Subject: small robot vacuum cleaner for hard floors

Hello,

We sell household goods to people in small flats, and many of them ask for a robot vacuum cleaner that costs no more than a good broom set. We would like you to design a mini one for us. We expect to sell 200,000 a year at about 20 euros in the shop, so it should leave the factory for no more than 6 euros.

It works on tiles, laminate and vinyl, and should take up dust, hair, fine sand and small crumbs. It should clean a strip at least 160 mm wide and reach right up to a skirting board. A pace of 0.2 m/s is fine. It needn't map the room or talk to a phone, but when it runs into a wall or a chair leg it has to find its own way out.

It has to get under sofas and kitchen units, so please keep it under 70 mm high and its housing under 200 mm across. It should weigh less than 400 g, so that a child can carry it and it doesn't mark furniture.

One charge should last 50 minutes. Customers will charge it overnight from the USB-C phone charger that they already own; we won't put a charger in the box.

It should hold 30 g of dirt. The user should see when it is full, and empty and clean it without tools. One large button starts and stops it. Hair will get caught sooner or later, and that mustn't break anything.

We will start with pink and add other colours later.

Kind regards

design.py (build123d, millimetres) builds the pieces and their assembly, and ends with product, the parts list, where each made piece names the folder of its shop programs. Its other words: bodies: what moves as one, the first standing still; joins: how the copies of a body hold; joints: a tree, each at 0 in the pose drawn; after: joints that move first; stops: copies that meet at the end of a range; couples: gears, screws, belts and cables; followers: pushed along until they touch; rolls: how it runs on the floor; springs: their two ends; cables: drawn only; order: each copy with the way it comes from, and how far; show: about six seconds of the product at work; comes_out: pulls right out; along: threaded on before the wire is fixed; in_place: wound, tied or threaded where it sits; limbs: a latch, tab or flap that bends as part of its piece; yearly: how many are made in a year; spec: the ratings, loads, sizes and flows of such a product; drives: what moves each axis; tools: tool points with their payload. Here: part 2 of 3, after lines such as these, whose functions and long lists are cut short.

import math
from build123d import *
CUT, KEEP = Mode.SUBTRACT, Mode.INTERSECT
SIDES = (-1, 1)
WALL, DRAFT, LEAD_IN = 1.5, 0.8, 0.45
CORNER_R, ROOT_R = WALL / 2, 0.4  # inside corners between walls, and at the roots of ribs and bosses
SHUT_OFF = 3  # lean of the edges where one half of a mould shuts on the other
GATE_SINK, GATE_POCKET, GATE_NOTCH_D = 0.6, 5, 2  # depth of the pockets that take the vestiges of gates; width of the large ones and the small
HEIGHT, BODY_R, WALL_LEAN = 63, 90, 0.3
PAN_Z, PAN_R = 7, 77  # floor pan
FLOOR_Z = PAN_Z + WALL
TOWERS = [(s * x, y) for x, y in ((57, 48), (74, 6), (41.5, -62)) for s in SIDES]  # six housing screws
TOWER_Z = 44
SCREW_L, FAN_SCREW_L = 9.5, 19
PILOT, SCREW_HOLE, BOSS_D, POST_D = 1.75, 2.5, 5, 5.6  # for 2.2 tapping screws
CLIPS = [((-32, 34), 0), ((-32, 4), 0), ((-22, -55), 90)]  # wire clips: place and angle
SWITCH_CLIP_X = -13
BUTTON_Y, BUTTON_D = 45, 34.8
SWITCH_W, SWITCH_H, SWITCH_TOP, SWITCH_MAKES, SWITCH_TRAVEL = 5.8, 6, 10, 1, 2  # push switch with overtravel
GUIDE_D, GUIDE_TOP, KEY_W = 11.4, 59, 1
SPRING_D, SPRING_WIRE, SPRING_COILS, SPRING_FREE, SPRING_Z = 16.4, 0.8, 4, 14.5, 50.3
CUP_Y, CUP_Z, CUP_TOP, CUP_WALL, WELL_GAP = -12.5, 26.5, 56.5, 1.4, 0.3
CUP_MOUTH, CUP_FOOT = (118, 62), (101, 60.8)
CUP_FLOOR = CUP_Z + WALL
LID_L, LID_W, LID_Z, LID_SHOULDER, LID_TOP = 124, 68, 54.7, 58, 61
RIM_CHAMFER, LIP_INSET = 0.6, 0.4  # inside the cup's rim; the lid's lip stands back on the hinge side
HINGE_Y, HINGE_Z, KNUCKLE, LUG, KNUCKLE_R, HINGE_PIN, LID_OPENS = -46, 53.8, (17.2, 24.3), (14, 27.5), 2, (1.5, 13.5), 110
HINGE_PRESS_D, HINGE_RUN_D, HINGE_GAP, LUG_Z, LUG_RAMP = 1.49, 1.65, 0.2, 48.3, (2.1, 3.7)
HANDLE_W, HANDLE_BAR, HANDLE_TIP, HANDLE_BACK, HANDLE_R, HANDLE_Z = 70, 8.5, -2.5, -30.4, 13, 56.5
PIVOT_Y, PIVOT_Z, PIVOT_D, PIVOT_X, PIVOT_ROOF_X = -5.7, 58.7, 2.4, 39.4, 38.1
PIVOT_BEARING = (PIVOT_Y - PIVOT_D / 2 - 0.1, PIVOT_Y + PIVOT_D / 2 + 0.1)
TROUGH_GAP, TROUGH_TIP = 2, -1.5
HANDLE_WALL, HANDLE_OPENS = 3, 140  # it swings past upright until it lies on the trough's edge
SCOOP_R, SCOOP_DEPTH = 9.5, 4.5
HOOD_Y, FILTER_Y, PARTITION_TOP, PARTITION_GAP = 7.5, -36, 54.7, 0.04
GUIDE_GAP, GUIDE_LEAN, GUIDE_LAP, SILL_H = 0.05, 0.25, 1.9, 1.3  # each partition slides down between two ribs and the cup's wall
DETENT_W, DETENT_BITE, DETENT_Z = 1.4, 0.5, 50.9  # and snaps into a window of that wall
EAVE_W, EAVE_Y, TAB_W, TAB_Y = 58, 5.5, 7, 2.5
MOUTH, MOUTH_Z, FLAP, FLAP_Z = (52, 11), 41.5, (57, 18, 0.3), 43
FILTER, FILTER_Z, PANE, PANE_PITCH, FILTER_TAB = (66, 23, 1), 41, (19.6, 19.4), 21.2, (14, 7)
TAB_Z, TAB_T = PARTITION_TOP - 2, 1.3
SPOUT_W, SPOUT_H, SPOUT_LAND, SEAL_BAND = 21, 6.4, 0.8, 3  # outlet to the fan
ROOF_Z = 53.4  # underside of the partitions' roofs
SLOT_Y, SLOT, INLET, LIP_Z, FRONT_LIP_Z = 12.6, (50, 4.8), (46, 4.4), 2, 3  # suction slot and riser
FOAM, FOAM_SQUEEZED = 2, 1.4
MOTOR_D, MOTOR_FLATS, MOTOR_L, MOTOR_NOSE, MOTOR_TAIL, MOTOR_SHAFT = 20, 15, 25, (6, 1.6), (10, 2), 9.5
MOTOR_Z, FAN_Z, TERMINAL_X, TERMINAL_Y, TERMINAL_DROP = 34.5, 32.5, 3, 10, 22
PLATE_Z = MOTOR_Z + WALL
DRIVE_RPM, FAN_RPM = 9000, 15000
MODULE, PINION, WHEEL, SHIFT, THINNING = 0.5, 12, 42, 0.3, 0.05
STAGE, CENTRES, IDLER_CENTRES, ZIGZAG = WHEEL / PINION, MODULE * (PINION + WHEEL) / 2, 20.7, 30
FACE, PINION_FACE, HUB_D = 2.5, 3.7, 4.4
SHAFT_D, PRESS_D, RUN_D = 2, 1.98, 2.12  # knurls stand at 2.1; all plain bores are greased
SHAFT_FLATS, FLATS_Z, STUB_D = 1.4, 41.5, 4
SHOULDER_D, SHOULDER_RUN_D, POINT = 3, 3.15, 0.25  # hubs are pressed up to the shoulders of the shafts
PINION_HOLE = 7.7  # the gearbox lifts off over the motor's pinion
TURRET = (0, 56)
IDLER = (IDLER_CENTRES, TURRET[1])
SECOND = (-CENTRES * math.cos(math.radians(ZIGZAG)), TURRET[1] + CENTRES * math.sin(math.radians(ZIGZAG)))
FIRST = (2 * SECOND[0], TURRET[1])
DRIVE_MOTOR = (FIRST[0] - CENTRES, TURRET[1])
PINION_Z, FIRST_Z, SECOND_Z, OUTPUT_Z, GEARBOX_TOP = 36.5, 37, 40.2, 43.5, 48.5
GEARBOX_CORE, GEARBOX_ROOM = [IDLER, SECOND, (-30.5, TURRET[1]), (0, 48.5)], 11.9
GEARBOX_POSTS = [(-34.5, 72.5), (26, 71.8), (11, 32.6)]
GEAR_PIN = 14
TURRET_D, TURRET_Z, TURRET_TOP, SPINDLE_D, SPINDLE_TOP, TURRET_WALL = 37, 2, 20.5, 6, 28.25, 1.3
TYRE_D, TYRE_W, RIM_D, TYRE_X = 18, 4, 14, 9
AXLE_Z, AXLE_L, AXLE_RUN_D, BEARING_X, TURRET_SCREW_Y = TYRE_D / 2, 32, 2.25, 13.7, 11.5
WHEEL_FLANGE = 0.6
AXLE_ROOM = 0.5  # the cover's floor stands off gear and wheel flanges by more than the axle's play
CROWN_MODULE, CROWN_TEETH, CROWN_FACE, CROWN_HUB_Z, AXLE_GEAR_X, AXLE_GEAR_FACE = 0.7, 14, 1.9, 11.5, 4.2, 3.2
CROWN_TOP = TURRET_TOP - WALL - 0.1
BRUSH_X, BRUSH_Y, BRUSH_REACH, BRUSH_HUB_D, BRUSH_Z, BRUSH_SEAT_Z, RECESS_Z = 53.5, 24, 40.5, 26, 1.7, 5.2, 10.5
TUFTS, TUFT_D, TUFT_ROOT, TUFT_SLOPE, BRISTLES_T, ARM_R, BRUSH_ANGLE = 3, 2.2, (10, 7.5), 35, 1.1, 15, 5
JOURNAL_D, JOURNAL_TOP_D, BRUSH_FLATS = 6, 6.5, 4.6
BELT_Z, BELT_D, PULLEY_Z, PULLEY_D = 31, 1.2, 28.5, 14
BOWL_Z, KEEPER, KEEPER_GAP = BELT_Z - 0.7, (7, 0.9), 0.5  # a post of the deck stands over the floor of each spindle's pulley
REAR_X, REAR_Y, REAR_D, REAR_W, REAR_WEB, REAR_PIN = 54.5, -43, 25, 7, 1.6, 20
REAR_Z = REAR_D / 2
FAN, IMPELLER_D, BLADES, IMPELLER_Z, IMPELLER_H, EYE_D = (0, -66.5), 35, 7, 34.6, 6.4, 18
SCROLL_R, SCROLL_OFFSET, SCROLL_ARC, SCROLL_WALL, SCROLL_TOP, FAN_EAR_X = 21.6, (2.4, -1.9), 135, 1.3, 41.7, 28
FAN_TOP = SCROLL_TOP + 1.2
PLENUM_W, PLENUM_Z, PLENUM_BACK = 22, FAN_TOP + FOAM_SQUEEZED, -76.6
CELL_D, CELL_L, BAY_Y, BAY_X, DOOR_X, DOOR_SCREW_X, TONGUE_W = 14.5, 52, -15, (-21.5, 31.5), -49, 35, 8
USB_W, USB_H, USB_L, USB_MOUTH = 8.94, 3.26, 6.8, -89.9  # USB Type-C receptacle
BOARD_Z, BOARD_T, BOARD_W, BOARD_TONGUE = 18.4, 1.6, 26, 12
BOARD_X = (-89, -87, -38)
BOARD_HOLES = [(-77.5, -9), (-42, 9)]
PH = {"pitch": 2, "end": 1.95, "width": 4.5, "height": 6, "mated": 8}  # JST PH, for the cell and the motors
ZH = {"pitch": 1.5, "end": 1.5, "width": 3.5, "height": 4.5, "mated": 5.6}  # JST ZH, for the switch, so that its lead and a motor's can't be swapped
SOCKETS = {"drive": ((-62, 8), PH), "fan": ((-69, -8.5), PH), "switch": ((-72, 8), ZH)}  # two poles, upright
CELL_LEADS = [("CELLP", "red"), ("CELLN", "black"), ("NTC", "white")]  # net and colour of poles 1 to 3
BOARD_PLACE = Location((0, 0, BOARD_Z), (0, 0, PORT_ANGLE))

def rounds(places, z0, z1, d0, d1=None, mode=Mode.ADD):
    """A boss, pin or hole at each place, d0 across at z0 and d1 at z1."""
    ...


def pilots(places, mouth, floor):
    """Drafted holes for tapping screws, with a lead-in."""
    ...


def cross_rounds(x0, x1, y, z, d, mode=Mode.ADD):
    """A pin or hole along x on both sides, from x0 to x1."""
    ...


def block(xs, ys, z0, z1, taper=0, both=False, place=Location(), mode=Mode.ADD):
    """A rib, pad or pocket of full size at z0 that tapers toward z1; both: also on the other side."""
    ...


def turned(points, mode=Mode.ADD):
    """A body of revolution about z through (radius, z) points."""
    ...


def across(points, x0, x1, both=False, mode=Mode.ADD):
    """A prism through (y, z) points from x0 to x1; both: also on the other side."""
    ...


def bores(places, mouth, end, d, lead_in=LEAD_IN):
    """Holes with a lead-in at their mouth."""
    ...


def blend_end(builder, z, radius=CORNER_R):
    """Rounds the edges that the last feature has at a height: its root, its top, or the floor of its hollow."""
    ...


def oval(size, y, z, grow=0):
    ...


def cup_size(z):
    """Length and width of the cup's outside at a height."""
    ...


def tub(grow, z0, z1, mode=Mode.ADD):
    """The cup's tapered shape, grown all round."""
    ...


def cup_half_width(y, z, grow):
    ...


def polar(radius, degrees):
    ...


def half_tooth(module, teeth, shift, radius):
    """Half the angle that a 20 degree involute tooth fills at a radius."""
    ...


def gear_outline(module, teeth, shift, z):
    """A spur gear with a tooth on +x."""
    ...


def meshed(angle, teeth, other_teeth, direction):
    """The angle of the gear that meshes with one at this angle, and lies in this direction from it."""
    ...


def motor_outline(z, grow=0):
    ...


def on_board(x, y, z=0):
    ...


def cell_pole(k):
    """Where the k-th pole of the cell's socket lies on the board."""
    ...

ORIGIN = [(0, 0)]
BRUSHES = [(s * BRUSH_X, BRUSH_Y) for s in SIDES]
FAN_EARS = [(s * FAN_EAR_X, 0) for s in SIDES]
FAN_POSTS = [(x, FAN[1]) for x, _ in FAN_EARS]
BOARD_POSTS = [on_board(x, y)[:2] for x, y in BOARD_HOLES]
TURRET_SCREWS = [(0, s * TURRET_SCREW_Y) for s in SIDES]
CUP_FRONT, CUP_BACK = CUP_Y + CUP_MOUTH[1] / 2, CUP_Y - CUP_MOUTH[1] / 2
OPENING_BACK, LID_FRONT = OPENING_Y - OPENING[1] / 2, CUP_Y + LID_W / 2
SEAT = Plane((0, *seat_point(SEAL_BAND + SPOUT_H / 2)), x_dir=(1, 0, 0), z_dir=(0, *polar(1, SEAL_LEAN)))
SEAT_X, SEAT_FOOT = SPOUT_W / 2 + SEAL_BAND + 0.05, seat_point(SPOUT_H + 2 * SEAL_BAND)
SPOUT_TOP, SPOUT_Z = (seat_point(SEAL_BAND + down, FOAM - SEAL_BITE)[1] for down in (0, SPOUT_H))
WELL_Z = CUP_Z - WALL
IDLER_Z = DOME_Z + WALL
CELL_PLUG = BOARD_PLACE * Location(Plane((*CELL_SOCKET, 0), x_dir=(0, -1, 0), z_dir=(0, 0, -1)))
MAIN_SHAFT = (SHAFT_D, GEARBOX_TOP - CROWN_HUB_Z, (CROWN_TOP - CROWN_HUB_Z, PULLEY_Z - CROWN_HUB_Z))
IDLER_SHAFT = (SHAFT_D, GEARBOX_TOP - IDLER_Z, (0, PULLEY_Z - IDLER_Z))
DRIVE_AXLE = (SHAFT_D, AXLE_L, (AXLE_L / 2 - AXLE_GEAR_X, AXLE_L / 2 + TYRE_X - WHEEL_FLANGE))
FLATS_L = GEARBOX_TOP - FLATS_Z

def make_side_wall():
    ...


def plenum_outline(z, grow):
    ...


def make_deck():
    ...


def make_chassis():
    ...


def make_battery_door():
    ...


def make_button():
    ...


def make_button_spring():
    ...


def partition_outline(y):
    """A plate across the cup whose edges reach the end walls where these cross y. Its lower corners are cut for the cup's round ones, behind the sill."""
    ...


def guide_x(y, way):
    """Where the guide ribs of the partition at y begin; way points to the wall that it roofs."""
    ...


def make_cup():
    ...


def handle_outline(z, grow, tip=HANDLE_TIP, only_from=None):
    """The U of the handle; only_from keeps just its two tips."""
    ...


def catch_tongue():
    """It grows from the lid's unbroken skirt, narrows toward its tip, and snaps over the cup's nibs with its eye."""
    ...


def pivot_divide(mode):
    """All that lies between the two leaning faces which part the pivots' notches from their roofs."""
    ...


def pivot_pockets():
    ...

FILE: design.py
def make_cup_lid():
    size, trough = (LID_L, LID_W), HANDLE_W / 2 + TROUGH_GAP
    ceiling, deep_y = LID_TOP - WALL, PIVOT_Y - 3.6
    ball = (SCOOP_R ** 2 + SCOOP_DEPTH ** 2) / (2 * SCOOP_DEPTH)
    scoop = (0, HANDLE_BACK - 0.6, LID_TOP - SCOOP_DEPTH + 0.2 + ball)
    lip, lip_y = (CUP_MOUTH[0], CUP_MOUTH[1] - LIP_INSET), CUP_Y + LIP_INSET / 2
    with BuildPart() as lid:
        # Stepped dome with a skirt, and a lip that enters the cup
        extrude(oval(size, CUP_Y, LID_Z), CUP_TOP - LID_Z)
        extrude(oval(size, CUP_Y, CUP_TOP), LID_SHOULDER - CUP_TOP, taper=3)
        fillet(lid.edges().group_by(Axis.Z)[-1], 1)
        extrude(oval(size, CUP_Y, LID_SHOULDER, -2.8), LID_TOP - LID_SHOULDER, taper=25)
        fillet(lid.edges().group_by(Axis.Z)[-1], 2.2)
        extrude(oval(size, CUP_Y, LID_Z, -WALL), CUP_TOP - LID_Z, mode=CUT)
        extrude(oval(lip, lip_y, PARTITION_TOP + 0.2, -CUP_WALL - 0.65), CUP_TOP - PARTITION_TOP - 0.2, taper=-12)
        extrude(oval(lip, lip_y, PARTITION_TOP, -CUP_WALL - 1.7), ceiling - PARTITION_TOP, taper=2, mode=CUT)
        # Trough of the handle, deeper at its tips, and the finger scoop
        extrude(handle_outline(HANDLE_Z - 1.4, TROUGH_GAP + 1.4, TROUGH_TIP), ceiling - HANDLE_Z + 1.4, taper=-1.5)
        extrude(handle_outline(HANDLE_Z - 3.3, TROUGH_GAP + 1.3, TROUGH_TIP, deep_y - 1.4), 1.9)
        block((trough + 0.5, PIVOT_X + 2), (PIVOT_Y - 2.6, PIVOT_Y + 2.6), ceiling, PIVOT_Z - 2.2, both=True)
        with BuildPart(mode=Mode.PRIVATE) as bowl:
            with Locations(scoop):
                Sphere(ball + 1.4, rotation=(0, 0, 90))
            block((-20, 20), (CUP_Y - LID_W / 2 + 5.5, HANDLE_BACK - TROUGH_GAP - 0.6), HANDLE_Z - 3, ceiling, mode=KEEP)
        add(bowl.part)
        with BuildPart(mode=Mode.PRIVATE) as hollow:
            with Locations(scoop):
                Sphere(ball, rotation=(0, 0, 90))
            block((-20, 20), (HANDLE_BACK - 20, HANDLE_BACK), HANDLE_Z, LID_TOP + 1, mode=KEEP)
        add(hollow.part, mode=CUT)
        extrude(handle_outline(HANDLE_Z, TROUGH_GAP, TROUGH_TIP), LID_TOP - HANDLE_Z, taper=-1.5, mode=CUT)
        extrude(handle_outline(HANDLE_Z - 1.9, TROUGH_GAP - 0.1, TROUGH_TIP, deep_y), 1.9, mode=CUT)
        # Each pivot lies in a notch from above and under a roof from below
        cross_rounds(HANDLE_W / 2, PIVOT_X + 0.6, PIVOT_Y, PIVOT_Z, PIVOT_D + 0.2, CUT)
        with BuildPart(mode=Mode.PRIVATE) as notches:
            block((HANDLE_W / 2, PIVOT_X), PIVOT_BEARING, PIVOT_Z, LID_TOP, both=True)
            pivot_divide(KEEP)
        add([notches.part, pivot_pockets()], mode=CUT)
        # Hinge knuckles; their flat backs stop the lid on the cup's ledges
        block((-LUG[1] - 0.4, LUG[1] + 0.4), (HINGE_Y - 3, CUP_BACK), LID_Z, CUP_TOP, mode=CUT)
        knuckle = (HINGE_Y - KNUCKLE_R, HINGE_Y + KNUCKLE_R)
        block(KNUCKLE, knuckle, CUP_TOP, HINGE_Z, both=True)
        cross_rounds(*KNUCKLE, HINGE_Y, HINGE_Z, 2 * KNUCKLE_R)
        block(KNUCKLE, (knuckle[0], knuckle[1] + 1), CUP_TOP, LID_SHOULDER + 0.3, 5, both=True)
        cross_rounds(*KNUCKLE, HINGE_Y, HINGE_Z, HINGE_PRESS_D, CUT)
        add(catch_tongue())
    return lid.part


def make_handle():
    with BuildPart() as handle:
        extrude(handle_outline(PIVOT_Z, 0), LID_TOP - PIVOT_Z, taper=1)
        fillet(handle.edges().group_by(Axis.Z)[-1], 0.6)
        extrude(handle_outline(HANDLE_Z, 0), PIVOT_Z - HANDLE_Z)
        extrude(handle_outline(HANDLE_Z, -HANDLE_WALL), LID_TOP - HANDLE_WALL - HANDLE_Z, taper=1, mode=CUT)
        # The pivots are oblong where they span the trough, which stiffens them and limits the side play
        with BuildSketch(Plane.YZ.offset(HANDLE_W / 2 - 0.5)):
            with Locations((PIVOT_Y, PIVOT_Z)):
                SlotOverall(4, PIVOT_D + 0.1, rotation=90)
        mirror(extrude(amount=TROUGH_GAP + 0.35), Plane.YZ)
        cross_rounds(HANDLE_W / 2 - 0.5, PIVOT_X, PIVOT_Y, PIVOT_Z, PIVOT_D)
        ends = handle.edges().filter_by(GeomType.CIRCLE).group_by(Axis.X)
        chamfer(ends[0] + ends[-1], 0.3)
    return handle.part


def partition(y, way):
    """A plate at y with a roof that runs out to the cup's wall; way points to that wall."""
    wall = abs(CUP_Y + way * (cup_size(SPOUT_TOP)[1] / 2 - CUP_WALL) - y)
    detent = [(WALL / 2, DETENT_Z - 0.1), (wall - 0.25, DETENT_Z), (wall + DETENT_BITE, SPOUT_TOP - 2 * DETENT_BITE), (wall - PARTITION_GAP, SPOUT_TOP + PARTITION_GAP),
              (wall - PARTITION_GAP - 0.1, ROOF_Z + 0.3), (WALL / 2, ROOF_Z + 0.3)]
    roof = [(0, ROOF_Z - WALL), (WALL, ROOF_Z - WALL), (WALL, ROOF_Z - 0.05), (12, ROOF_Z + 0.08), (12, PARTITION_TOP - 0.13), (WALL, PARTITION_TOP), (0, PARTITION_TOP)]
    with BuildPart() as plate:
        with BuildSketch(Plane.YZ) as section:
            Polygon(*[(y + way * out, z) for out, z in roof][::way], align=None)
            fillet(section.vertices().sort_by_distance((y + way * WALL, ROOF_Z, 0))[0], CORNER_R)
            with Locations((y, ROOF_Z)):
                Rectangle(2 * WALL, 4 * WALL, mode=CUT)
        extrude(amount=cup_half_width(y + way * WALL, ROOF_Z, -CUP_WALL - PARTITION_GAP) - 0.1, both=True)
        tub(-CUP_WALL - PARTITION_GAP, CUP_FLOOR, CUP_TOP, KEEP)
        with BuildPart():
            # At both ends a land leans like the ribs that it lies on
            block((-CUP_MOUTH[0], CUP_MOUTH[0]), sorted((y, y + way * WALL)), CUP_FLOOR, PARTITION_TOP)
            across([(y, CUP_FLOOR), (y - way * GUIDE_LEAN, ROOF_Z), (y - way * GUIDE_LEAN, PARTITION_TOP), (y, PARTITION_TOP)], guide_x(y, way) + 0.5, CUP_MOUTH[0], both=True)
            extrude(partition_outline(y + way * WALL).moved(Location((0, y, 0))), 2 * WALL, both=True, mode=KEEP)
        # The detent is ramped both ways: it bows the cup's wall out, and lets go at about 5 N
        with BuildPart():
            across([(y + way * out, z) for out, z in detent], -DETENT_W, DETENT_W)
            with BuildSketch(Plane.XY.offset(DETENT_Z - 1)):
                Polygon(*[(s * (DETENT_W / 2 + (wall - out) / 70), y + way * out) for s in SIDES for out in (0, wall + 1)[::s]], align=None)
            extrude(amount=PARTITION_TOP - DETENT_Z + 1, dir=(0, 0, 1), mode=KEEP)
    return plate.part


def make_inlet_hood():
    with BuildPart() as hood:
        add(partition(HOOD_Y, 1))
        with BuildSketch(Plane.XY.offset(TAB_Z)):
            with Locations((0, HOOD_Y)):
                SlotOverall(EAVE_W, 2 * (HOOD_Y - EAVE_Y))
                SlotOverall(2 * (HOOD_Y - TAB_Y), TAB_W, rotation=90)
                Rectangle(2 * EAVE_W, 2 * TAB_W, align=(Align.CENTER, Align.MAX), mode=KEEP)
        extrude(amount=TAB_T)
        with BuildSketch(Plane.XZ.offset(-HOOD_Y)):
            with Locations((0, MOUTH_Z)):
                RectangleRounded(*MOUTH, 3)
        extrude(amount=-WALL, mode=CUT)
    return hood.part


def make_filter_frame():
    with BuildPart() as frame:
        add(partition(FILTER_Y, -1))
        # Finger tab; on a frame that is turned round it lands on the cup's rim
        with BuildPart():
            tip = FILTER_Y + FILTER_TAB[1]
            across([(FILTER_Y, TAB_Z), (tip, TAB_Z + 0.1), (tip, TAB_Z + TAB_T + 0.1), (FILTER_Y, TAB_Z + TAB_T + 0.2)], -FILTER_TAB[0], FILTER_TAB[0])
            with BuildSketch(Plane.XY.offset(TAB_Z)) as tab:
                with Locations((0, FILTER_Y)):
                    Trapezoid(*FILTER_TAB, 75, align=(Align.CENTER, Align.MIN))
                fillet(tab.vertices().group_by(Axis.Y)[-1], 3)
            extrude(amount=2 * TAB_T, mode=KEEP)
        with BuildSketch(Plane.XZ.offset(-FILTER_Y)):
            with Locations((0, FILTER_Z)), GridLocations(PANE_PITCH, 0, 3, 1):
                RectangleRounded(*PANE, 2)
        extrude(amount=WALL, mode=CUT)
    return frame.part


def sheet(length, width, thickness, corner):
    with BuildPart() as pad:
        with BuildSketch():
            RectangleRounded(length, width, corner)
        extrude(amount=thickness)
    return pad.part


def make_inlet_flap():
    return sheet(*FLAP, 3)


def make_filter():
    return sheet(*FILTER, 2)


def make_outlet_gasket():
    with BuildPart() as gasket:
        add(sheet(SPOUT_W + 2 * SEAL_BAND, SPOUT_H + 2 * SEAL_BAND, FOAM, SEAL_BAND + 0.5))
        add(sheet(SPOUT_W, SPOUT_H, FOAM, 0.5), mode=CUT)
    return gasket.part


def make_riser_gasket():
    with BuildPart() as gasket:
        extrude(oval(INLET, 0, 0, 3.5), FOAM)
        extrude(oval(INLET, 0, 0), FOAM, mode=CUT)
    return gasket.part


def make_fan_gasket():
    """A horseshoe under the rim of the deck's plenum."""
    with BuildPart() as gasket:
        extrude(plenum_outline(0, SEAL_BAND + 0.2), FOAM)
        extrude(plenum_outline(0, -0.2), FOAM, mode=CUT)
        block((-PLENUM_W, PLENUM_W), (OPENING_BACK, 0), 0, FOAM, mode=CUT)
    return gasket.part


# Gearbox

def gearbox_outline(z, grow, ears=False):
    with BuildSketch(Plane.XY.offset(z)) as plan:
        Polygon(*GEARBOX_CORE, align=None)
        offset(amount=GEARBOX_ROOM + grow)
        for post in GEARBOX_POSTS if ears else ():
            inward = (Vector(*TURRET) - Vector(*post)).normalized()
            add(Face(Wire([Edge.make_line(post, Vector(*post) + inward * 12)]).offset_2d(POST_D / 2 + 1.3)))
    return plan.sketch


def post_rings(places, z):
    """Rings under a plate at z that locate it on the chassis' posts."""
    rounds(places, z - 1.2, z, POST_D + 2.4)
    rounds(places, z - 1.2, z, POST_D + 0.6, POST_D + 0.15, CUT)


def make_gearbox_base():
    motor = Location(DRIVE_MOTOR)
    with BuildPart() as base:
        extrude(gearbox_outline(MOTOR_Z, WALL, ears=True), WALL)
        extrude(gearbox_outline(PLATE_Z, -0.1), 0.6, taper=15)
        extrude(gearbox_outline(PLATE_Z, -1.3), 0.6, mode=CUT)
        post_rings(GEARBOX_POSTS, MOTOR_Z)
        # A socket with a lead-in locates the motor by its can
        extrude(motor_outline(MOTOR_Z, WALL).moved(motor), WALL)
        extrude(motor_outline(MOTOR_Z, WALL).moved(motor), -1.8, taper=DRAFT)
        extrude(motor_outline(MOTOR_Z, 0.05).moved(motor), -1.8, mode=CUT)
        extrude(motor_outline(MOTOR_Z - 1.2, 0.05).moved(motor), -0.6, taper=-35, mode=CUT)
        rounds([FIRST, SECOND], MOTOR_Z - 1.2, MOTOR_Z, HUB_D)
        rounds([TURRET, IDLER], MOTOR_Z - 0.7, FIRST_Z, HUB_D + 0.4)
        rounds([FIRST], PLATE_Z, FIRST_Z, HUB_D)
        rounds([SECOND], PLATE_Z, SECOND_Z, HUB_D + 0.1, HUB_D - 0.1)
        bores([FIRST], FIRST_Z, GEARBOX_TOP - GEAR_PIN, PRESS_D, 0.3)
        bores([SECOND], SECOND_Z, GEARBOX_TOP - GEAR_PIN, PRESS_D, 0.3)
        bores([TURRET], MOTOR_Z - 0.7, FIRST_Z, RUN_D)
        # The idler runs in the chassis and the cover, and only passes here
        bores([IDLER], MOTOR_Z - 0.7, FIRST_Z, SHAFT_D + 0.4)
        bores([DRIVE_MOTOR], MOTOR_Z, PLATE_Z, PINION_HOLE)
        rounds(GEARBOX_POSTS, MOTOR_Z, PLATE_Z, SCREW_HOLE, mode=CUT)
    return base.part


def make_gearbox_cover():
    ceiling, seat, pocket_z = GEARBOX_TOP - WALL, [(0, BUTTON_Y)], GEARBOX_TOP + 2.5
    first_top, second_top, output_top = FIRST_Z + FACE + PINION_FACE + 0.3, SECOND_Z + FACE + PINION_FACE + 0.3, OUTPUT_Z + FACE + 0.3
    with BuildPart() as cover:
        extrude(gearbox_outline(PLATE_Z, WALL, ears=True), WALL)
        extrude(gearbox_outline(PLATE_Z + WALL, WALL), GEARBOX_TOP - PLATE_Z - WALL, taper=DRAFT)
        fillet(cover.edges().group_by(Axis.Z)[-1], 1)
        extrude(gearbox_outline(PLATE_Z, 0), ceiling - PLATE_Z, taper=DRAFT, mode=CUT)
        blend_end(cover, ceiling)
        rounds([FIRST], first_top, ceiling, HUB_D, HUB_D + 0.2)
        blend_end(cover, ceiling, ROOT_R)
        rounds([SECOND], second_top, ceiling, HUB_D)
        rounds([TURRET, IDLER], output_top, ceiling, STUB_D + 2.6)
        bores([TURRET, IDLER], output_top, GEARBOX_TOP, STUB_D + 0.15)
        # Blind holes here and in the base trap the two gear pins
        rounds([FIRST, SECOND], GEARBOX_TOP, GEARBOX_TOP + 1.3, HUB_D)
        bores([FIRST], first_top, GEARBOX_TOP + 0.1, RUN_D)
        bores([SECOND], second_top, GEARBOX_TOP + 0.1, RUN_D)
        rounds(GEARBOX_POSTS, PLATE_Z, PLATE_Z + WALL, SCREW_HOLE, mode=CUT)
        # The button's guide, with ribs for its spring and stop, a pocket for the switch, a gap for the leads and a flared keyway
        rounds(seat, GEARBOX_TOP, GUIDE_TOP, GUIDE_D, GUIDE_D - 0.2)
        chamfer(cover.edges().group_by(Axis.Z)[-1], LEAD_IN)
        for angle in (0, 60, 120):
            block((-0.6, 0.6), (-SPRING_D / 2 - 0.3, SPRING_D / 2 + 0.3), GEARBOX_TOP, SPRING_Z, place=Location((0, BUTTON_Y, 0), (0, 0, angle)))
        rounds(seat, pocket_z, GUIDE_TOP, GUIDE_D - 2.8, GUIDE_D - 2.6, CUT)
        block((-SWITCH_W / 2 - 0.1, SWITCH_W / 2 + 0.1), (BUTTON_Y - SWITCH_W / 2 - 0.1, BUTTON_Y + SWITCH_W / 2 + 0.1), GEARBOX_TOP, pocket_z, mode=CUT)
        block((-GUIDE_D / 2 - 0.5, 0), (BUTTON_Y - 2, BUTTON_Y + 2), GUIDE_TOP, GEARBOX_TOP, DRAFT, mode=CUT)
        keyway = [(KEY_W / 2 + 0.2, pocket_z), (KEY_W / 2 + 0.3, GUIDE_TOP - 1.2), (KEY_W / 2 + 1, GUIDE_TOP)]
        across([(BUTTON_Y + s * y, z) for s in SIDES for y, z in keyway[::s]], 0, GUIDE_D / 2 + 0.5, mode=CUT)
        block((0.9, 2.1), (-2, 2), GEARBOX_TOP, GEARBOX_TOP + 2, DRAFT, both=True, place=Location((SWITCH_CLIP_X, BUTTON_Y, 0), (0, 0, 90)))
    return cover.part


def press_bore(mouth, end, d=PRESS_D):
    """A bore for a 2 mm shaft, with a lead-in where that enters."""
    bores(ORIGIN, mouth, end, d, 0.3)


def dish_wheel():
    """Thins a 42-tooth wheel to a web between rim and hub."""
    rim = MODULE * (WHEEL / 2 - SHIFT - 1.25) - 1.4
    turned([(3.9, 0), (rim, 0), (rim - 0.2, 1.1), (4.1, 1.1)], CUT)


def make_motor_pinion():
    """It is pressed on until the shaft meets the floor of its bore."""
    depth = MOTOR_Z + MOTOR_SHAFT - PINION_Z
    with BuildPart() as pinion:
        extrude(gear_outline(MODULE, PINION, SHIFT, 0), PINION_FACE)
        rounds(ORIGIN, PINION_FACE, depth + 1.1, HUB_D + 0.1, HUB_D - 0.1)
        press_bore(0, depth)
    return pinion.part


def make_cluster_gear():
    with BuildPart() as gear:
        extrude(gear_outline(MODULE, WHEEL, -SHIFT, 0), FACE)
        dish_wheel()
        extrude(gear_outline(MODULE, PINION, SHIFT, FACE), PINION_FACE)
        press_bore(0, FACE + PINION_FACE, RUN_D)
    return gear.part


def make_output_gear():
    """The output gear and the idler gear: each slips over its shaft's flats, so that the gearbox lifts off for a new belt."""
    low, top = FIRST_Z - OUTPUT_Z, GEARBOX_TOP - OUTPUT_Z
    with BuildPart() as gear:
        extrude(gear_outline(MODULE, WHEEL, -SHIFT, 0), FACE)
        dish_wheel()
        rounds(ORIGIN, low, 0, HUB_D, HUB_D + 0.2)
        rounds(ORIGIN, FACE, top, STUB_D)
        chamfer(gear.edges().group_by(Axis.Z)[-1], 0.35)
        rounds(ORIGIN, low, FLATS_Z + 0.5 - OUTPUT_Z, RUN_D + 0.15, RUN_D, CUT)
        rounds(ORIGIN, low, low + 0.4, RUN_D + 0.8, RUN_D, CUT)
        with BuildSketch(Plane.XY.offset(low)):
            Circle(RUN_D / 2)
            Rectangle(SHAFT_FLATS + RUN_D - SHAFT_D, 2 * RUN_D, mode=KEEP)
        extrude(amount=top - low, mode=CUT)
    return gear.part


def pulley_rim():
    """The grooved outside of a pulley from below, and the bowl in its top; the belt lies at z = 0."""
    root, flange = (PULLEY_D - BELT_D) / 2, PULLEY_D / 2 + 1.2
    return [(flange, -2), (flange, -1.2), (root, -0.4), (root, 0.4), (flange, 1.2), (flange, 2), (root - 1.4, 2), (root - 1.5, BOWL_Z - BELT_Z)]


def make_drive_pulley():
    low, hub = PULLEY_Z - BELT_Z, HUB_D / 2
    with BuildPart() as pulley:
        turned([(0, low), (hub + 1.8, low), (hub + 1.8, -2), *pulley_rim(), (hub, BOWL_Z - BELT_Z), (hub - 0.1, -low), (0, -low)])
        press_bore(low, -low)
    return pulley.part


def shaft_profile(d, length, shoulder=None):
    """The (radius, z) outline of a pointed shaft, thicker between the two heights of shoulder."""
    thin, thick = d / 2, SHOULDER_D / 2
    foot = [(thin - POINT, 0), (thin, POINT)]
    if shoulder:
        foot = [*foot, (thin, shoulder[0]), (thick, shoulder[0])] if shoulder[0] else [(thick - POINT, 0), (thick, POINT)]
        foot += [(thick, shoulder[1]), (thin, shoulder[1])]
    return [(0, 0), *foot, (thin, length - POINT), (thin - POINT, length), (0, length)]


def headed_shaft(d, length, shoulder=None, flats=0):
    with BuildPart() as shaft:
        turned(shaft_profile(d, length, shoulder))
        if flats:
            block((SHAFT_FLATS / 2, d), (-d, d), length - flats, length, both=True, mode=CUT)
    return shaft.part


def make_hinge_pin():
    return headed_shaft(*HINGE_PIN)


def make_main_shaft():
    return headed_shaft(*MAIN_SHAFT, FLATS_L)


def make_idler_shaft():
    return headed_shaft(*IDLER_SHAFT, FLATS_L)


def make_drive_axle():
    return headed_shaft(*DRIVE_AXLE)


# Turret

def axle_bearings():
    """Housing and cover share one bore, whose crown rests on the axle."""
    cross_rounds(BEARING_X - 1, AXLE_L / 2 + 0.3, 0, AXLE_Z + (SHAFT_D - AXLE_RUN_D) / 2, AXLE_RUN_D, CUT)


def make_turret_housing():
    ceiling = TURRET_TOP - WALL
    with BuildPart() as housing:
        rounds(ORIGIN, AXLE_Z, TURRET_TOP, TURRET_D, TURRET_D - 0.3)
        fillet(housing.edges().group_by(Axis.Z)[-1], CORNER_R + TURRET_WALL)
        rounds(ORIGIN, AXLE_Z, ceiling, TURRET_D - 2 * TURRET_WALL, TURRET_D - 2 * TURRET_WALL - 0.3, CUT)
        blend_end(housing, ceiling)
        rounds(ORIGIN, TURRET_TOP, TURRET_TOP + 0.5, SPINDLE_D + 3)
        rounds(ORIGIN, TURRET_TOP + 0.5, SPINDLE_TOP, SPINDLE_D + 0.1, SPINDLE_D - 0.12)
        chamfer(housing.edges().group_by(Axis.Z)[-1], 0.4)
        block((BEARING_X - 0.1, TURRET_D / 2 - 0.8), (-2, 2), ceiling, AXLE_Z, DRAFT, both=True)
        rounds(TURRET_SCREWS, AXLE_Z, ceiling, BOSS_D, BOSS_D + 0.3)
        blend_end(housing, ceiling, ROOT_R)
        pilots(TURRET_SCREWS, AXLE_Z, ceiling - 1)
        axle_bearings()
        press_bore(ceiling, SPINDLE_TOP, SHOULDER_RUN_D)
    return housing.part


def make_turret_cover():
    radius, floor = TURRET_D / 2, TURRET_Z + 1.2
    with BuildPart() as cover:
        turned([(0, TURRET_Z), (radius - 0.2, TURRET_Z), (radius, AXLE_Z), (radius - TURRET_WALL, AXLE_Z), (radius - TURRET_WALL - 0.15, floor + 0.9), (radius - 2.4, floor), (0, floor)])
        block((BEARING_X - 0.1, radius - 0.7), (-1.9, 1.9), floor - 0.5, AXLE_Z, DRAFT, both=True)
        chamfer(cover.edges().group_by(Axis.Z)[0], 1.5)
        rounds(TURRET_SCREWS, floor, AXLE_Z + 1, BOSS_D + 2.65, BOSS_D + 2.4)
        rounds(TURRET_SCREWS, TURRET_Z, AXLE_Z - WALL, BOSS_D, BOSS_D - 0.15, CUT)
        rounds(TURRET_SCREWS, AXLE_Z - WALL, AXLE_Z, SCREW_HOLE, mode=CUT)
        rounds(TURRET_SCREWS, AXLE_Z, AXLE_Z + 1, BOSS_D + 0.1, BOSS_D + 0.4, CUT)
        block((TYRE_X - WHEEL_FLANGE - AXLE_ROOM, BEARING_X - 0.25), (-7.6, 7.6), TURRET_Z, floor, both=True, mode=CUT)
        # A trough clears the axle gear's teeth; there is one on each side, so that the cover fits either way round
        cross_rounds(AXLE_GEAR_X - AXLE_ROOM, TYRE_X, 0, AXLE_Z, CROWN_MODULE * (CROWN_TEETH + 2) + 2 * AXLE_ROOM, CUT)
        axle_bearings()
    return cover.part


def crown_tooth_section(radius):
    """At each radius a crown tooth is the rack tooth that rolls with the axle gear there; z counts from the axle."""
    pitch = CROWN_MODULE * CROWN_TEETH / 2
    slope = math.tan(math.acos(pitch * math.cos(math.radians(20)) / radius))
    half = radius * (math.pi / CROWN_TEETH - half_tooth(CROWN_MODULE, CROWN_TEETH, 0, radius)) - THINNING
    root, tip = pitch + 1.25 * CROWN_MODULE + 0.1, max(pitch - 0.8 * CROWN_MODULE, radius - (half - 0.14) / slope)
    with BuildSketch(Plane.YZ.offset(radius)) as section:
        Polygon(*[(s * (half + (z - radius) * slope), z) for s, z in ((-1, tip), (1, tip), (1, root), (-1, root))], align=None)
    return section.sketch


def make_crown_gear():
    pitch = CROWN_MODULE * CROWN_TEETH / 2
    back, top = pitch + 1.25 * CROWN_MODULE, CROWN_TOP - AXLE_Z
    with BuildPart(mode=Mode.PRIVATE) as tooth:
        loft([crown_tooth_section(pitch + CROWN_FACE * k / 2) for k in range(3)], ruled=True)
    with BuildPart() as gear:
        rounds(ORIGIN, back, back + WALL, 2 * (pitch + CROWN_FACE + 0.3))
        rounds(ORIGIN, CROWN_HUB_Z - AXLE_Z, back, HUB_D - 0.1, HUB_D)
        rounds(ORIGIN, back + WALL, top, HUB_D + 0.8, HUB_D + 0.7)
        with PolarLocations(0, CROWN_TEETH):
            add(tooth.part)
        press_bore(top, CROWN_HUB_Z - AXLE_Z)
    return gear.part


def make_axle_gear():
    """It stops on the axle's shoulder, and the left wheel on its hub."""
    length = TYRE_X - WHEEL_FLANGE - AXLE_GEAR_X
    with BuildPart() as gear:
        extrude(gear_outline(CROWN_MODULE, CROWN_TEETH, 0, 0), AXLE_GEAR_FACE)
        rounds(ORIGIN, AXLE_GEAR_FACE, length, HUB_D)
        press_bore(0, length)
    return gear.part


def make_wheel_hub():
    rim, hub = RIM_D / 2, HUB_D / 2
    with BuildPart() as wheel:
        turned([(0, -WHEEL_FLANGE), (rim + 0.6, -WHEEL_FLANGE), (rim + 0.6, 0), (rim + 0.04, 0), (rim, TYRE_W - 0.3), (rim - 0.3, TYRE_W), (rim - 1.3, TYRE_W), (rim - 1.4, 0.8), (hub + 0.1, 0.8), (hub, TYRE_W + 0.3), (0, TYRE_W + 0.3)])
        press_bore(-WHEEL_FLANGE, TYRE_W + 0.3)
    return wheel.part


def make_tyre():
    with BuildPart() as tyre:
        rounds(ORIGIN, 0, TYRE_W, TYRE_D)
        fillet(tyre.edges().filter_by(GeomType.CIRCLE), 1)
        rounds(ORIGIN, 0, TYRE_W, RIM_D - 0.4, mode=CUT)
    return tyre.part


def make_rear_wheel():
    radius, half, hub = REAR_D / 2, REAR_W / 2, HUB_D / 2
    side = [(0, half + 0.6), (hub, half + 0.6), (hub + 0.1, REAR_WEB / 2), (radius - 1.9, REAR_WEB / 2), (radius - 1.8, half), (radius - 0.7, half)]
    with BuildPart() as wheel:
        with BuildSketch(Plane.XZ):
            with BuildLine():
                Polyline(*side[::-1], *[(r, -z) for r, z in side])
                ThreePointArc(side[-1], (radius, 0), (side[-1][0], -half))
            make_face()
        revolve(axis=Axis.Z)
        press_bore(-half - 0.6, half + 0.6, RUN_D + 0.08)
        # A notch across the tread sinks the vestige of the gate
        with BuildPart(mode=CUT):
            rounds([(radius - GATE_SINK + GATE_NOTCH_D / 2, 0)], 0, half, GATE_NOTCH_D, GATE_NOTCH_D + 0.2)
            mirror(about=Plane.XY)
    return wheel.part


# Side brushes

def flats_outline(z, grow):
    with BuildSketch(Plane.XY.offset(z)) as plan:
        Circle(JOURNAL_D / 2 - 0.1 + grow)
        Rectangle(2 * JOURNAL_D, BRUSH_FLATS + 2 * grow, mode=KEEP)
    return plan.sketch


def make_brush_spindle():
    neck = RECESS_Z - 0.3
    with BuildPart() as spindle:
        turned([(0, neck), (JOURNAL_D / 2, neck), (JOURNAL_TOP_D / 2, PULLEY_Z), (4.7, PULLEY_Z), (4.7, BELT_Z - 2), *[(r, BELT_Z + z) for r, z in pulley_rim()],
                (1.8, BOWL_Z), (1.6, BRUSH_SEAT_Z + SCREW_L + 0.8), (0, BRUSH_SEAT_Z + SCREW_L + 0.8)])
        extrude(flats_outline(BRUSH_SEAT_Z, -0.07), neck - BRUSH_SEAT_Z, taper=-0.55)
        pilots(ORIGIN, BRUSH_SEAT_Z, BRUSH_SEAT_Z + SCREW_L - 0.5)
    return spindle.part


def tuft_place(k):
    """The root of a tuft in its hub; x runs along the bristles."""
    return Location((0, 0, 0), (0, 0, 360 * k / TUFTS)) * Location((TUFT_ROOT[0], 0, TUFT_ROOT[1]), (0, TUFT_SLOPE, 0))


def make_brush_hub(drilled=True):
    radius, floor = BRUSH_HUB_D / 2, BRUSH_Z + 1.4
    with BuildPart() as hub:
        turned([(0, BRUSH_Z), (radius, BRUSH_Z), (radius - 0.2, RECESS_Z - 1), (radius - 1.4, RECESS_Z - 1), (radius - 1.6, floor), (4.5, floor), (4.3, RECESS_Z - 0.3), (0, RECESS_Z - 0.3)])
        for k in range(TUFTS):
            block((TUFT_ROOT[0] - 1.8, ARM_R), (-2.1, 2.1), BRUSH_Z, RECESS_Z - 1, DRAFT, place=Location((0, 0, 0), (0, 0, 360 * k / TUFTS)))
        rounds(ORIGIN, BRUSH_Z, BRUSH_SEAT_Z - 1.3, BOSS_D - 0.2, mode=CUT)
        rounds(ORIGIN, BRUSH_Z, BRUSH_SEAT_Z, SCREW_HOLE, mode=CUT)
        extrude(flats_outline(BRUSH_SEAT_Z, 0), RECESS_Z - BRUSH_SEAT_Z, taper=-0.55, mode=CUT)
        # A slot in the seat takes the vestige of the spindle's gate, either way round
        block((-JOURNAL_D / 2 + 0.3, JOURNAL_D / 2 - 0.3), (-0.7, 0.7), BRUSH_SEAT_Z, BRUSH_SEAT_Z - GATE_SINK, SHUT_OFF, mode=CUT)
        if drilled:
            with Locations(*[tuft_place(k) * Location((0, 0, 0), (0, 90, 0)) for k in range(TUFTS)]):
                Cylinder(TUFT_D / 2, ARM_R, align=(Align.CENTER, Align.CENTER, Align.MIN), mode=CUT)
    return hub.part


# Fan

def scroll_centres():
    return [(s * SCROLL_OFFSET[0], s * SCROLL_OFFSET[1]) for s in SIDES]


def scroll_outline(z):
    with BuildSketch(Plane.XY.offset(z)) as plan:
        with Locations(*scroll_centres()):
            Circle(SCROLL_R + SCROLL_WALL + 0.05)
        Rectangle(4 * SCROLL_R, 2 * (SCROLL_R + SCROLL_WALL + SCROLL_OFFSET[1] + 0.1), mode=KEEP)
        with Locations((0, -FAN[1])):
            Circle(BODY_R - 2.3, mode=KEEP)
        SlotCenterToCenter(2 * FAN_EAR_X, POST_D + 2.6)
    return plan.sketch

def scroll_wall(floor):
    """One half of the scroll about its own centre, with a rounded inside corner and a round nose at each end."""
    inner, outer = SCROLL_R - 0.1, SCROLL_R + SCROLL_WALL
    with BuildPart() as wall:
        with BuildSketch(Plane.XZ) as section:
            Polygon((inner - WALL, FAN_Z), (outer, FAN_Z), (outer, floor), (outer - 0.1, SCROLL_TOP), (inner + 0.1, SCROLL_TOP), (inner, floor), (inner - WALL, floor), align=None)
            fillet(section.vertices().sort_by_distance((inner, floor, 0))[0], CORNER_R)
        revolve(axis=Axis.Z, revolution_arc=SCROLL_ARC)
        rounds([polar(SCROLL_R + SCROLL_WALL / 2 - 0.05, angle) for angle in (0, SCROLL_ARC)], floor, SCROLL_TOP, SCROLL_WALL + 0.3, SCROLL_WALL + 0.1)
    return wall.part


def make_fan_housing():
    floor = FAN_Z + WALL
    with BuildPart() as housing:
        extrude(scroll_outline(FAN_Z), WALL)
        post_rings(FAN_EARS, FAN_Z)
        with PolarLocations(0, 2), Locations(SCROLL_OFFSET):
            add(scroll_wall(floor))
        rounds(FAN_EARS, floor, SCROLL_TOP, POST_D + 0.9, POST_D + 0.7)
        rounds(FAN_EARS, FAN_Z, SCROLL_TOP, SCREW_HOLE, SCREW_HOLE + 0.2, CUT)
        rounds(FAN_EARS, SCROLL_TOP - 1.2, SCROLL_TOP, 4.4, mode=CUT)
        bores(ORIGIN, FAN_Z, floor, MOTOR_NOSE[0] + 0.1)
    return housing.part


def make_fan_cover():
    outline = scroll_outline(SCROLL_TOP)
    with BuildPart() as cover:
        extrude(outline, FAN_TOP - SCROLL_TOP)
        # Its straight front closes the plenum under the outlet's seat
        block((-SEAT_X - WALL, SEAT_X + WALL), (0, outline.bounding_box().max.Y), SCROLL_TOP, FAN_TOP)
        rounds(FAN_EARS, SCROLL_TOP - 1, SCROLL_TOP, 4.1, 4.3)
        rounds(FAN_EARS, SCROLL_TOP - 1, FAN_TOP, SCREW_HOLE - 0.2, mode=CUT)
        rounds(ORIGIN, SCROLL_TOP, FAN_TOP, EYE_D - 1, EYE_D, CUT)
    return cover.part


def make_impeller():
    """It turns clockwise, seen from above; the blades curve backward. It is pressed on until the shaft meets the floor of its bore."""
    depth = FAN_Z + MOTOR_SHAFT - IMPELLER_Z
    with BuildPart() as impeller:
        rounds(ORIGIN, 0, 1.2, IMPELLER_D)
        rounds(ORIGIN, 1.2, depth + 1.2, HUB_D + 0.8, HUB_D)
        fillet(impeller.edges().group_by(Axis.Z)[-1], 1)
        with BuildSketch(Plane.XY.offset(1.2)):
            with PolarLocations(0, BLADES):
                SlotArc(Edge.make_three_point_arc(polar(7.5, 0), polar(12, 32), polar(IMPELLER_D / 2 - 0.8, 55)), 1.2)
        extrude(amount=IMPELLER_H - 1.2, taper=DRAFT)
        press_bore(0, depth)
    return impeller.part


# Board

def board_outline():
    tongue, front, back = BOARD_X
    side = [(tongue, BOARD_TONGUE / 2), (front, BOARD_TONGUE / 2), (front, BOARD_W / 2 - 5.5), (front + 8, BOARD_W / 2), (back, BOARD_W / 2)]
    return [(x, -y) for x, y in side] + side[::-1]


def make_main_board():
    with BuildPart() as board:
        with BuildSketch():
            Polygon(*board_outline(), align=None)
            with Locations(*BOARD_HOLES):
                Circle(SCREW_HOLE / 2, mode=CUT)
        extrude(amount=BOARD_T)
    return board.part


# Bought parts

def make_motor_can():
    with BuildPart() as can:
        extrude(motor_outline(-MOTOR_L), MOTOR_L)
        blend_end(can, -MOTOR_L, 0.5)
        rounds(ORIGIN, 0, MOTOR_NOSE[1], MOTOR_NOSE[0])
        rounds(ORIGIN, -MOTOR_L - MOTOR_TAIL[1], -MOTOR_L, MOTOR_TAIL[0])
        block((TERMINAL_X - 0.75, TERMINAL_X + 0.75), (-TERMINAL_Y, -MOTOR_FLATS / 2), -TERMINAL_DROP - 0.2, -TERMINAL_DROP + 0.2, both=True)
        rounds(ORIGIN, -MOTOR_L, MOTOR_NOSE[1], SHAFT_D + 0.05, mode=CUT)
    return can.part


def make_motor_rotor():
    with BuildPart() as rotor:
        rounds(ORIGIN, -MOTOR_L, MOTOR_SHAFT, SHAFT_D)
    return rotor.part


def make_belt(span):
    """A round belt from a drive pulley at the origin to a brush pulley on +x."""
    radius = PULLEY_D / 2 - 0.03
    with BuildPart() as belt:
        with BuildLine() as path:
            Line((0, -radius), (span, -radius))
            ThreePointArc((span, -radius), (span + radius, 0), (span, radius))
            Line((span, radius), (0, radius))
            ThreePointArc((0, radius), (-radius, 0), (0, -radius))
        with BuildSketch(Plane((0, -radius), z_dir=(1, 0, 0))):
            Circle(BELT_D / 2)
        sweep(path=path.line)
    return belt.part


def make_tuft():
    """In its hub's frame. The bristles leave the hub steeply, and are drawn as the floor bends them: they lie on it from 26 mm out."""
    slope, half = math.radians(TUFT_SLOPE), BRISTLES_T / 2
    start = Vector(ARM_R, TUFT_ROOT[1] - (ARM_R - TUFT_ROOT[0]) * math.tan(slope))
    landing = Vector(ARM_R + (start.Y - half) / math.tan(slope / 2), half)
    with BuildPart() as tuft:
        with BuildSketch(Plane.XZ):
            with BuildLine():
                Line(TUFT_ROOT, start)
                TangentArc(start, landing, tangent=polar(1, -TUFT_SLOPE))
                Line(landing, (BRUSH_REACH + 1, half))
            trace(line_width=BRISTLES_T)
        extrude(amount=BRUSH_HUB_D / 2, both=True)
        with BuildSketch():
            with Locations((TUFT_ROOT[0] + 1, 0)), PolarLocations(0, 7, -7.5, 17.5):
                Rectangle(BRUSH_REACH - TUFT_ROOT[0] - 1, 0.55, align=(Align.MIN, Align.CENTER))
        extrude(amount=RECESS_Z, mode=KEEP)
        with Locations(tuft_place(0) * Location((0, 0, 0), (0, 90, 0))):
            Cylinder(TUFT_D / 2 + 0.03, (ARM_R - TUFT_ROOT[0]) / math.cos(slope) + 1, align=(Align.CENTER, Align.CENTER, Align.MIN))
    return tuft.part


def make_cell():
    with BuildPart() as cell:
        rounds(ORIGIN, 0, CELL_L, CELL_D)
        fillet(cell.edges().filter_by(GeomType.CIRCLE), 0.6)
    return cell.part


def make_switch():
    with BuildPart() as switch:
        block((-SWITCH_W / 2, SWITCH_W / 2), (-SWITCH_W / 2, SWITCH_W / 2), 0, SWITCH_H)
        for s in SIDES:
            block((-SWITCH_W / 2 - 1.6, 0), (s * 1.1 - 0.4, s * 1.1 + 0.4), 0.6, 0.9)
        rounds(ORIGIN, 1.5, SWITCH_H, 3.1, mode=CUT)
    return switch.part


def make_switch_plunger():
    with BuildPart() as plunger:
        rounds(ORIGIN, 1.5 + SWITCH_TRAVEL, SWITCH_TOP, 3)
    return plunger.part


def make_usb_socket():
    """The mouth looks toward -x; the shell hangs under z = 0."""
    with BuildPart() as socket:
        with BuildSketch(Plane.YZ):
            with Locations((0, -USB_H / 2)):
                RectangleRounded(USB_W, USB_H, 1.4)
        extrude(amount=USB_L)
        with BuildSketch(Plane.YZ):
            with Locations((0, -USB_H / 2)):
                RectangleRounded(8.34, 2.56, 1.1)
                Rectangle(6.69, 0.7, mode=CUT)
        extrude(amount=6.2, mode=CUT)
    return socket.part


def make_socket(poles, series):
    half, side, top = series["pitch"] * (poles - 1) / 2 + series["end"], series["width"] / 2, series["height"]
    with BuildPart() as socket:
        block((-half, half), (-side, side), 0, top)
        block((-half + 0.5, half - 0.5), (-side + 0.5, side - 0.5), 1.5, top, mode=CUT)
        block((-0.6, 0.6), (0, side), 2.5, top, mode=CUT)
    return socket.part


def make_plug(poles, series):
    half, side, top = series["pitch"] * (poles - 1) / 2 + series["end"], series["width"] / 2, series["height"]
    with BuildPart() as plug:
        block((-half + 0.48, half - 0.48), (-side + 0.48, side - 0.48), 1.5, top)
        block((-half, half), (-side, side), top, series["mated"])
        block((-0.5, 0.5), (0, side), 3, top)
    return plug.part


def make_pin(length):
    with BuildPart() as pin:
        rounds(ORIGIN, 0, length, SHAFT_D)
        chamfer(pin.edges().filter_by(GeomType.CIRCLE), 0.2)
    return pin.part


def make_screw(length):
    with BuildPart() as screw:
        turned([(0, -length), (0.2, -length), (1.1, 1.76 - length), (1.1, 0), (2.1, 0), (2.1, 1.06), (1.4, 1.83), (0, 1.83)])
        with Locations((0, 0, 1.5)):
            Box(2.2, 0.5, 1.3, mode=CUT)
            Box(0.5, 2.2, 1.3, mode=CUT)
    return screw.part


def at(place, z=0, angle=0):
    return Location((*place, z), (0, 0, angle))


def from_below(place, z):
    return Location((*place, z), (180, 0, 0))


def along_x(x, y, z, way):
    return Location((x, y, z), (0, 90 * way, 0))


def belt_run(pulley, brush):
    """The place and the span of a belt."""
    dx, dy = brush[0] - pulley[0], brush[1] - pulley[1]
    return at(pulley, BELT_Z, math.degrees(math.atan2(dy, dx))), math.hypot(dx, dy)


BRUSH_PLACES = [at(BRUSHES[0], 0, -BRUSH_ANGLE), at(BRUSHES[1], 0, 180 + BRUSH_ANGLE)]

if __name__ == "__main__":
    second_angle = meshed(0, WHEEL, PINION, 180 - ZIGZAG)
    first_angle, idler_angle = meshed(second_angle, WHEEL, PINION, 180 + ZIGZAG), meshed(0, WHEEL, WHEEL, 0)
    (left_belt, left_span), (right_belt, right_span) = belt_run(TURRET, BRUSHES[0]), belt_run(IDLER, BRUSHES[1])
    sockets = {name: BOARD_PLACE * at(place, BOARD_T) for name, (place, _) in SOCKETS.items()}
    can, rotor, cluster, pulley = make_motor_can(), make_motor_rotor(), make_cluster_gear(), make_drive_pulley()
    wheel_hub, tyre, rear_wheel, spindle, brush_hub, tuft = make_wheel_hub(), make_tyre(), make_rear_wheel(), make_brush_spindle(), make_brush_hub(), make_tuft()
    screw, fan_screw, socket, plug = make_screw(SCREW_L), make_screw(FAN_SCREW_L), make_socket(2, PH), make_plug(2, PH)
    gear_pin, wheel_pin, hinge_pin = make_pin(GEAR_PIN), make_pin(REAR_PIN), make_hinge_pin()
    assembly = Compound(children=[
        Location() * make_chassis(),  # Chassis-1
        Location() * make_side_wall(),  # Side wall-1
        Location() * make_deck(),  # Deck-1
        at((0, BAY_Y)) * make_battery_door(),  # Battery door-1
        at((0, BUTTON_Y)) * make_button(),  # Button-1
        at((0, BUTTON_Y), SPRING_Z) * make_button_spring(),  # Button spring-1
        at((0, BUTTON_Y), GEARBOX_TOP) * make_switch(),  # Switch-1
        at((0, BUTTON_Y), GEARBOX_TOP) * make_switch_plunger(),  # Switch plunger-1
        Location() * make_cup(),  # Cup-1
        Location() * make_cup_lid(),  # Cup lid-1
        Location() * make_handle(),  # Handle-1
        *[along_x(s * LUG[1], HINGE_Y, HINGE_Z, -s) * hinge_pin for s in SIDES],  # Hinge pin
        Location() * make_inlet_hood(),  # Inlet hood-1
        Location((0, HOOD_Y, FLAP_Z), (90, 0, 0)) * make_inlet_flap(),  # Inlet flap-1
        Location() * make_filter_frame(),  # Filter frame-1
        Location((0, FILTER_Y, FILTER_Z), (-90, 0, 0)) * make_filter(),  # Filter-1
        SEAT.location * make_outlet_gasket(),  # Outlet gasket-1
        at((0, SLOT_Y), WELL_Z - FOAM) * make_riser_gasket(),  # Riser gasket-1
        at(DRIVE_MOTOR, MOTOR_Z) * can,  # Drive motor-1
        at(DRIVE_MOTOR, MOTOR_Z) * rotor,  # Drive rotor-1
        Location() * make_gearbox_base(),  # Gearbox base-1
        Location() * make_gearbox_cover(),  # Gearbox cover-1
        *[at(place, GEARBOX_TOP - GEAR_PIN) * gear_pin for place in (FIRST, SECOND)],  # Gear pin
        at(DRIVE_MOTOR, PINION_Z, meshed(first_angle, WHEEL, PINION, 180)) * make_motor_pinion(),  # Motor pinion-1
        at(FIRST, FIRST_Z, first_angle) * cluster,  # Cluster gear-1
        at(SECOND, SECOND_Z, second_angle) * cluster,  # Cluster gear-2
        at(TURRET, OUTPUT_Z) * make_output_gear(),  # Output gear-1
        at(IDLER, OUTPUT_Z, idler_angle) * make_output_gear(),  # Idler gear-1
        at(TURRET, CROWN_HUB_Z) * make_main_shaft(),  # Main shaft-1
        at(IDLER, IDLER_Z, idler_angle) * make_idler_shaft(),  # Idler shaft-1
        *[at(place, BELT_Z) * pulley for place in (TURRET, IDLER)],  # Drive pulley
        left_belt * make_belt(left_span),  # Long belt-1
        right_belt * make_belt(right_span),  # Short belt-1
        at(TURRET) * make_turret_housing(),  # Turret housing-1
        at(TURRET) * make_turret_cover(),  # Turret cover-1
        at(TURRET, AXLE_Z, 180 / CROWN_TEETH) * make_crown_gear(),  # Crown gear-1
        along_x(-AXLE_L / 2, TURRET[1], AXLE_Z, 1) * make_drive_axle(),  # Drive axle-1
        along_x(-AXLE_GEAR_X, TURRET[1], AXLE_Z, -1) * make_axle_gear(),  # Axle gear-1
        *[along_x(s * TYRE_X, TURRET[1], AXLE_Z, s) * wheel_hub for s in SIDES],  # Wheel hub
        *[along_x(s * TYRE_X, TURRET[1], AXLE_Z, s) * tyre for s in SIDES],  # Tyre
        *[along_x(s * REAR_X, REAR_Y, REAR_Z, s) * rear_wheel for s in SIDES],  # Rear wheel
        *[along_x(s * REAR_X - REAR_PIN / 2, REAR_Y, REAR_Z, 1) * wheel_pin for s in SIDES],  # Wheel pin
        *[place * spindle for place in BRUSH_PLACES],  # Brush spindle
        *[place * brush_hub for place in BRUSH_PLACES],  # Brush hub
        *[place * at((0, 0), 0, 360 * k / TUFTS) * tuft for place in BRUSH_PLACES for k in range(TUFTS)],  # Bristle tuft
        at(FAN, FAN_Z, 180) * can,  # Fan motor-1
        at(FAN, FAN_Z) * rotor,  # Fan rotor-1
        at(FAN) * make_fan_housing(),  # Fan housing-1
        at(FAN, IMPELLER_Z) * make_impeller(),  # Impeller-1
        at(FAN) * make_fan_cover(),  # Fan cover-1
        at((0, 0), FAN_TOP) * make_fan_gasket(),  # Fan gasket-1
        along_x((sum(BAY_X) + CELL_L) / 2, BAY_Y, FLOOR_Z + CELL_D / 2, -1) * make_cell(),  # Cell-1
        BOARD_PLACE * make_main_board(),  # Main board-1
        BOARD_PLACE * at((USB_MOUTH, 0)) * make_usb_socket(),  # USB socket-1
        *[sockets[name] * socket for name in ("drive", "fan")],  # Socket
        *[sockets[name] * plug for name in ("drive", "fan")],  # Plug
        sockets["switch"] * make_socket(2, ZH),  # Switch socket-1
        sockets["switch"] * make_plug(2, ZH),  # Switch plug-1
        CELL_PLUG * make_socket(3, PH),  # Cell socket-1
        CELL_PLUG * make_plug(3, PH),  # Cell plug-1
        *[from_below(place, TOWER_Z - WALL) * screw for place in TOWERS],  # Screw
        *[from_below((0, TURRET[1] + y), AXLE_Z - WALL) * screw for _, y in TURRET_SCREWS],  # Screw
        *[from_below(place, BRUSH_SEAT_Z - 1.3) * screw for place in BRUSHES],  # Screw
        *[at(place, BOARD_Z + BOARD_T) * screw for place in BOARD_POSTS],  # Screw
        from_below((DOOR_SCREW_X, BAY_Y), PAN_Z) * screw,  # Screw
        *[at(place, PLATE_Z + WALL) * screw for place in GEARBOX_POSTS],  # Screw
        *[at(place, FAN_TOP) * fan_screw for place in FAN_POSTS],  # Fan screw
    ])


def copies(name, first, last):
    return [f"{name}-{k}" for k in range(first, last + 1)]


def made(name, material, finish):
    return {"folder": name.lower().replace(" ", "_"), "material": material, "finish": finish}


def hinge(name, at, axis, on="frame", **more):
    return {"name": name, "type": "hinge", "on": on, "moves": name, "at": list(at), "axis": axis, **more}


def first(name):
    return {"put": [name]}


def put(names, way, travel, **more):
    return {"put": [names] if isinstance(names, str) else names, "from": list(way), "travel": travel, **more}


def wire(colour, d, start, way, points, end, end_way):
    stops = [(start, way), *points, (end, end_way)]
    return {"d": d, "finish": f"{colour} plastic", "through": [["frame", list(point), list(heading)] for point, heading in stops]}


def pole(name, k):
    """The top of the k-th pole of a plug."""
    (x, y), series = SOCKETS[name]
    return on_board(x + series["pitch"] * (k - 0.5), y, BOARD_T + series["mated"])


def harness():
    """Two leads to each motor and to the switch, and three to the cell."""
    wires, low = [], FLOOR_Z + 1.6
    for k, (side, colour) in enumerate(zip(SIDES, ("red", "black"))):
        x, y, z = pole("drive", k)
        lane = CLIPS[0][0][0] + 0.45 * side
        # The drive motor's leads pass under the board behind its inner post, and rise outside its front edge
        wires.append(wire(colour, 1, (DRIVE_MOTOR[0] + side * TERMINAL_X, DRIVE_MOTOR[1] - TERMINAL_Y, MOTOR_Z - TERMINAL_DROP), AFT,
                          [((lane, CLIPS[0][0][1], low), AFT), ((lane, CLIPS[1][0][1], low + 1), AFT), ((-42, -5 - 0.6 * side, 13), LEFT),
                           ((-52, 1.5, 14 + 0.8 * side), (-1, 1, 0)), ((x, y + 8, BOARD_Z + BOARD_T), UP), ((x, y + 8, z), UP), ((x, y + 4, z + 4), AFT)], (x, y, z), DOWN))
        x, y, z = pole("switch", k)
        wires.append(wire(("yellow", "white")[k], 1, (-SWITCH_W / 2 - 1.6, BUTTON_Y - 1.1 * side, GEARBOX_TOP + 0.75), LEFT,
                          [((SWITCH_CLIP_X, BUTTON_Y - 0.45 * side, GEARBOX_TOP + 0.75), LEFT), ((-44, 42 - 0.6 * side, GEARBOX_TOP + 0.75), (-1, -0.2, 0)),
                           ((-66 + 0.6 * side, 28 - 0.4 * side, 46), (-0.4, -1, -0.2)), ((-66 + 0.6 * side, 7, 41), (-0.1, -1, -0.4))], (x, y, z), DOWN))
        x, y, z = pole("fan", k)
        lane = CLIPS[2][0][1] + 0.45 * side
        wires.append(wire(colour, 1, (side * TERMINAL_X, FAN[1] + TERMINAL_Y, FAN_Z - TERMINAL_DROP), (-0.6, 1, 0),
                          [((-10, -53 + 1.2 * side, low + 1), LEFT), ((CLIPS[2][0][0], lane, low + 1), LEFT), ((-40, -50 + 0.7 * side, 19), (-0.6, 0.4, 1)),
                           ((-54 + 0.7 * side, -39 + 0.7 * side, 33), (-1, 1, 0.3)), ((x, y - 4.5, z + 6), FORE)], (x, y, z), DOWN))
    # The cell's leads lie in a loop, and are long enough to plug in with the cell out of its bay
    start, axis_z, bend = (sum(BAY_X) - CELL_L) / 2, FLOOR_Z + CELL_D / 2, 3.7
    for k, (_, colour) in enumerate(CELL_LEADS):
        x, y, z = on_board(*cell_pole(k), -PH["mated"])
        lane, fall = BAY_Y + 1.4 * (1 - k), start - 3 * bend
        wires.append(wire(colour, 1.2, (start, lane, axis_z), LEFT,
                          [((start - bend, lane, axis_z + bend), UP), ((start - 2 * bend, lane, axis_z + 2 * bend), LEFT), ((fall, lane, axis_z + bend), DOWN),
                           ((fall, y, z), DOWN), (((fall + x) / 2, y, z - bend), LEFT)], (x, y, z), UP))
    return wires


UP, DOWN, LEFT, RIGHT, FORE, AFT = (0, 0, 1), (0, 0, -1), (-1, 0, 0), (1, 0, 0), (0, 1, 0), (0, -1, 0)
PINK, BLACK, WHITE = "#f1b3bb plastic", "black plastic", "white plastic"
DRIVE_UNIT = f"brushed DC motor 130, 3.7 V 1.6 W {DRIVE_RPM} rpm 0.75 mN m, with knurled shaft and 100 nF capacitor"
FAN_UNIT = f"brushed DC motor 130, 3.7 V 2 W {FAN_RPM} rpm 0.7 mN m, with knurled shaft and 100 nF capacitor"
SWITCH_UNIT = f"momentary push switch {SWITCH_W} x {SWITCH_W} x {SWITCH_TOP}, 30 V 0.1 A, 1.5 N, makes at {SWITCH_MAKES} mm of its {SWITCH_TRAVEL} mm"
AXLE_SPEED = 6 * DRIVE_RPM / STAGE ** 3
DRIVE_PARTS = ["Drive motor-1", "Drive rotor-1"]

product = {
    "name": "Mini robot vacuum cleaner",
    "yearly": 200000,
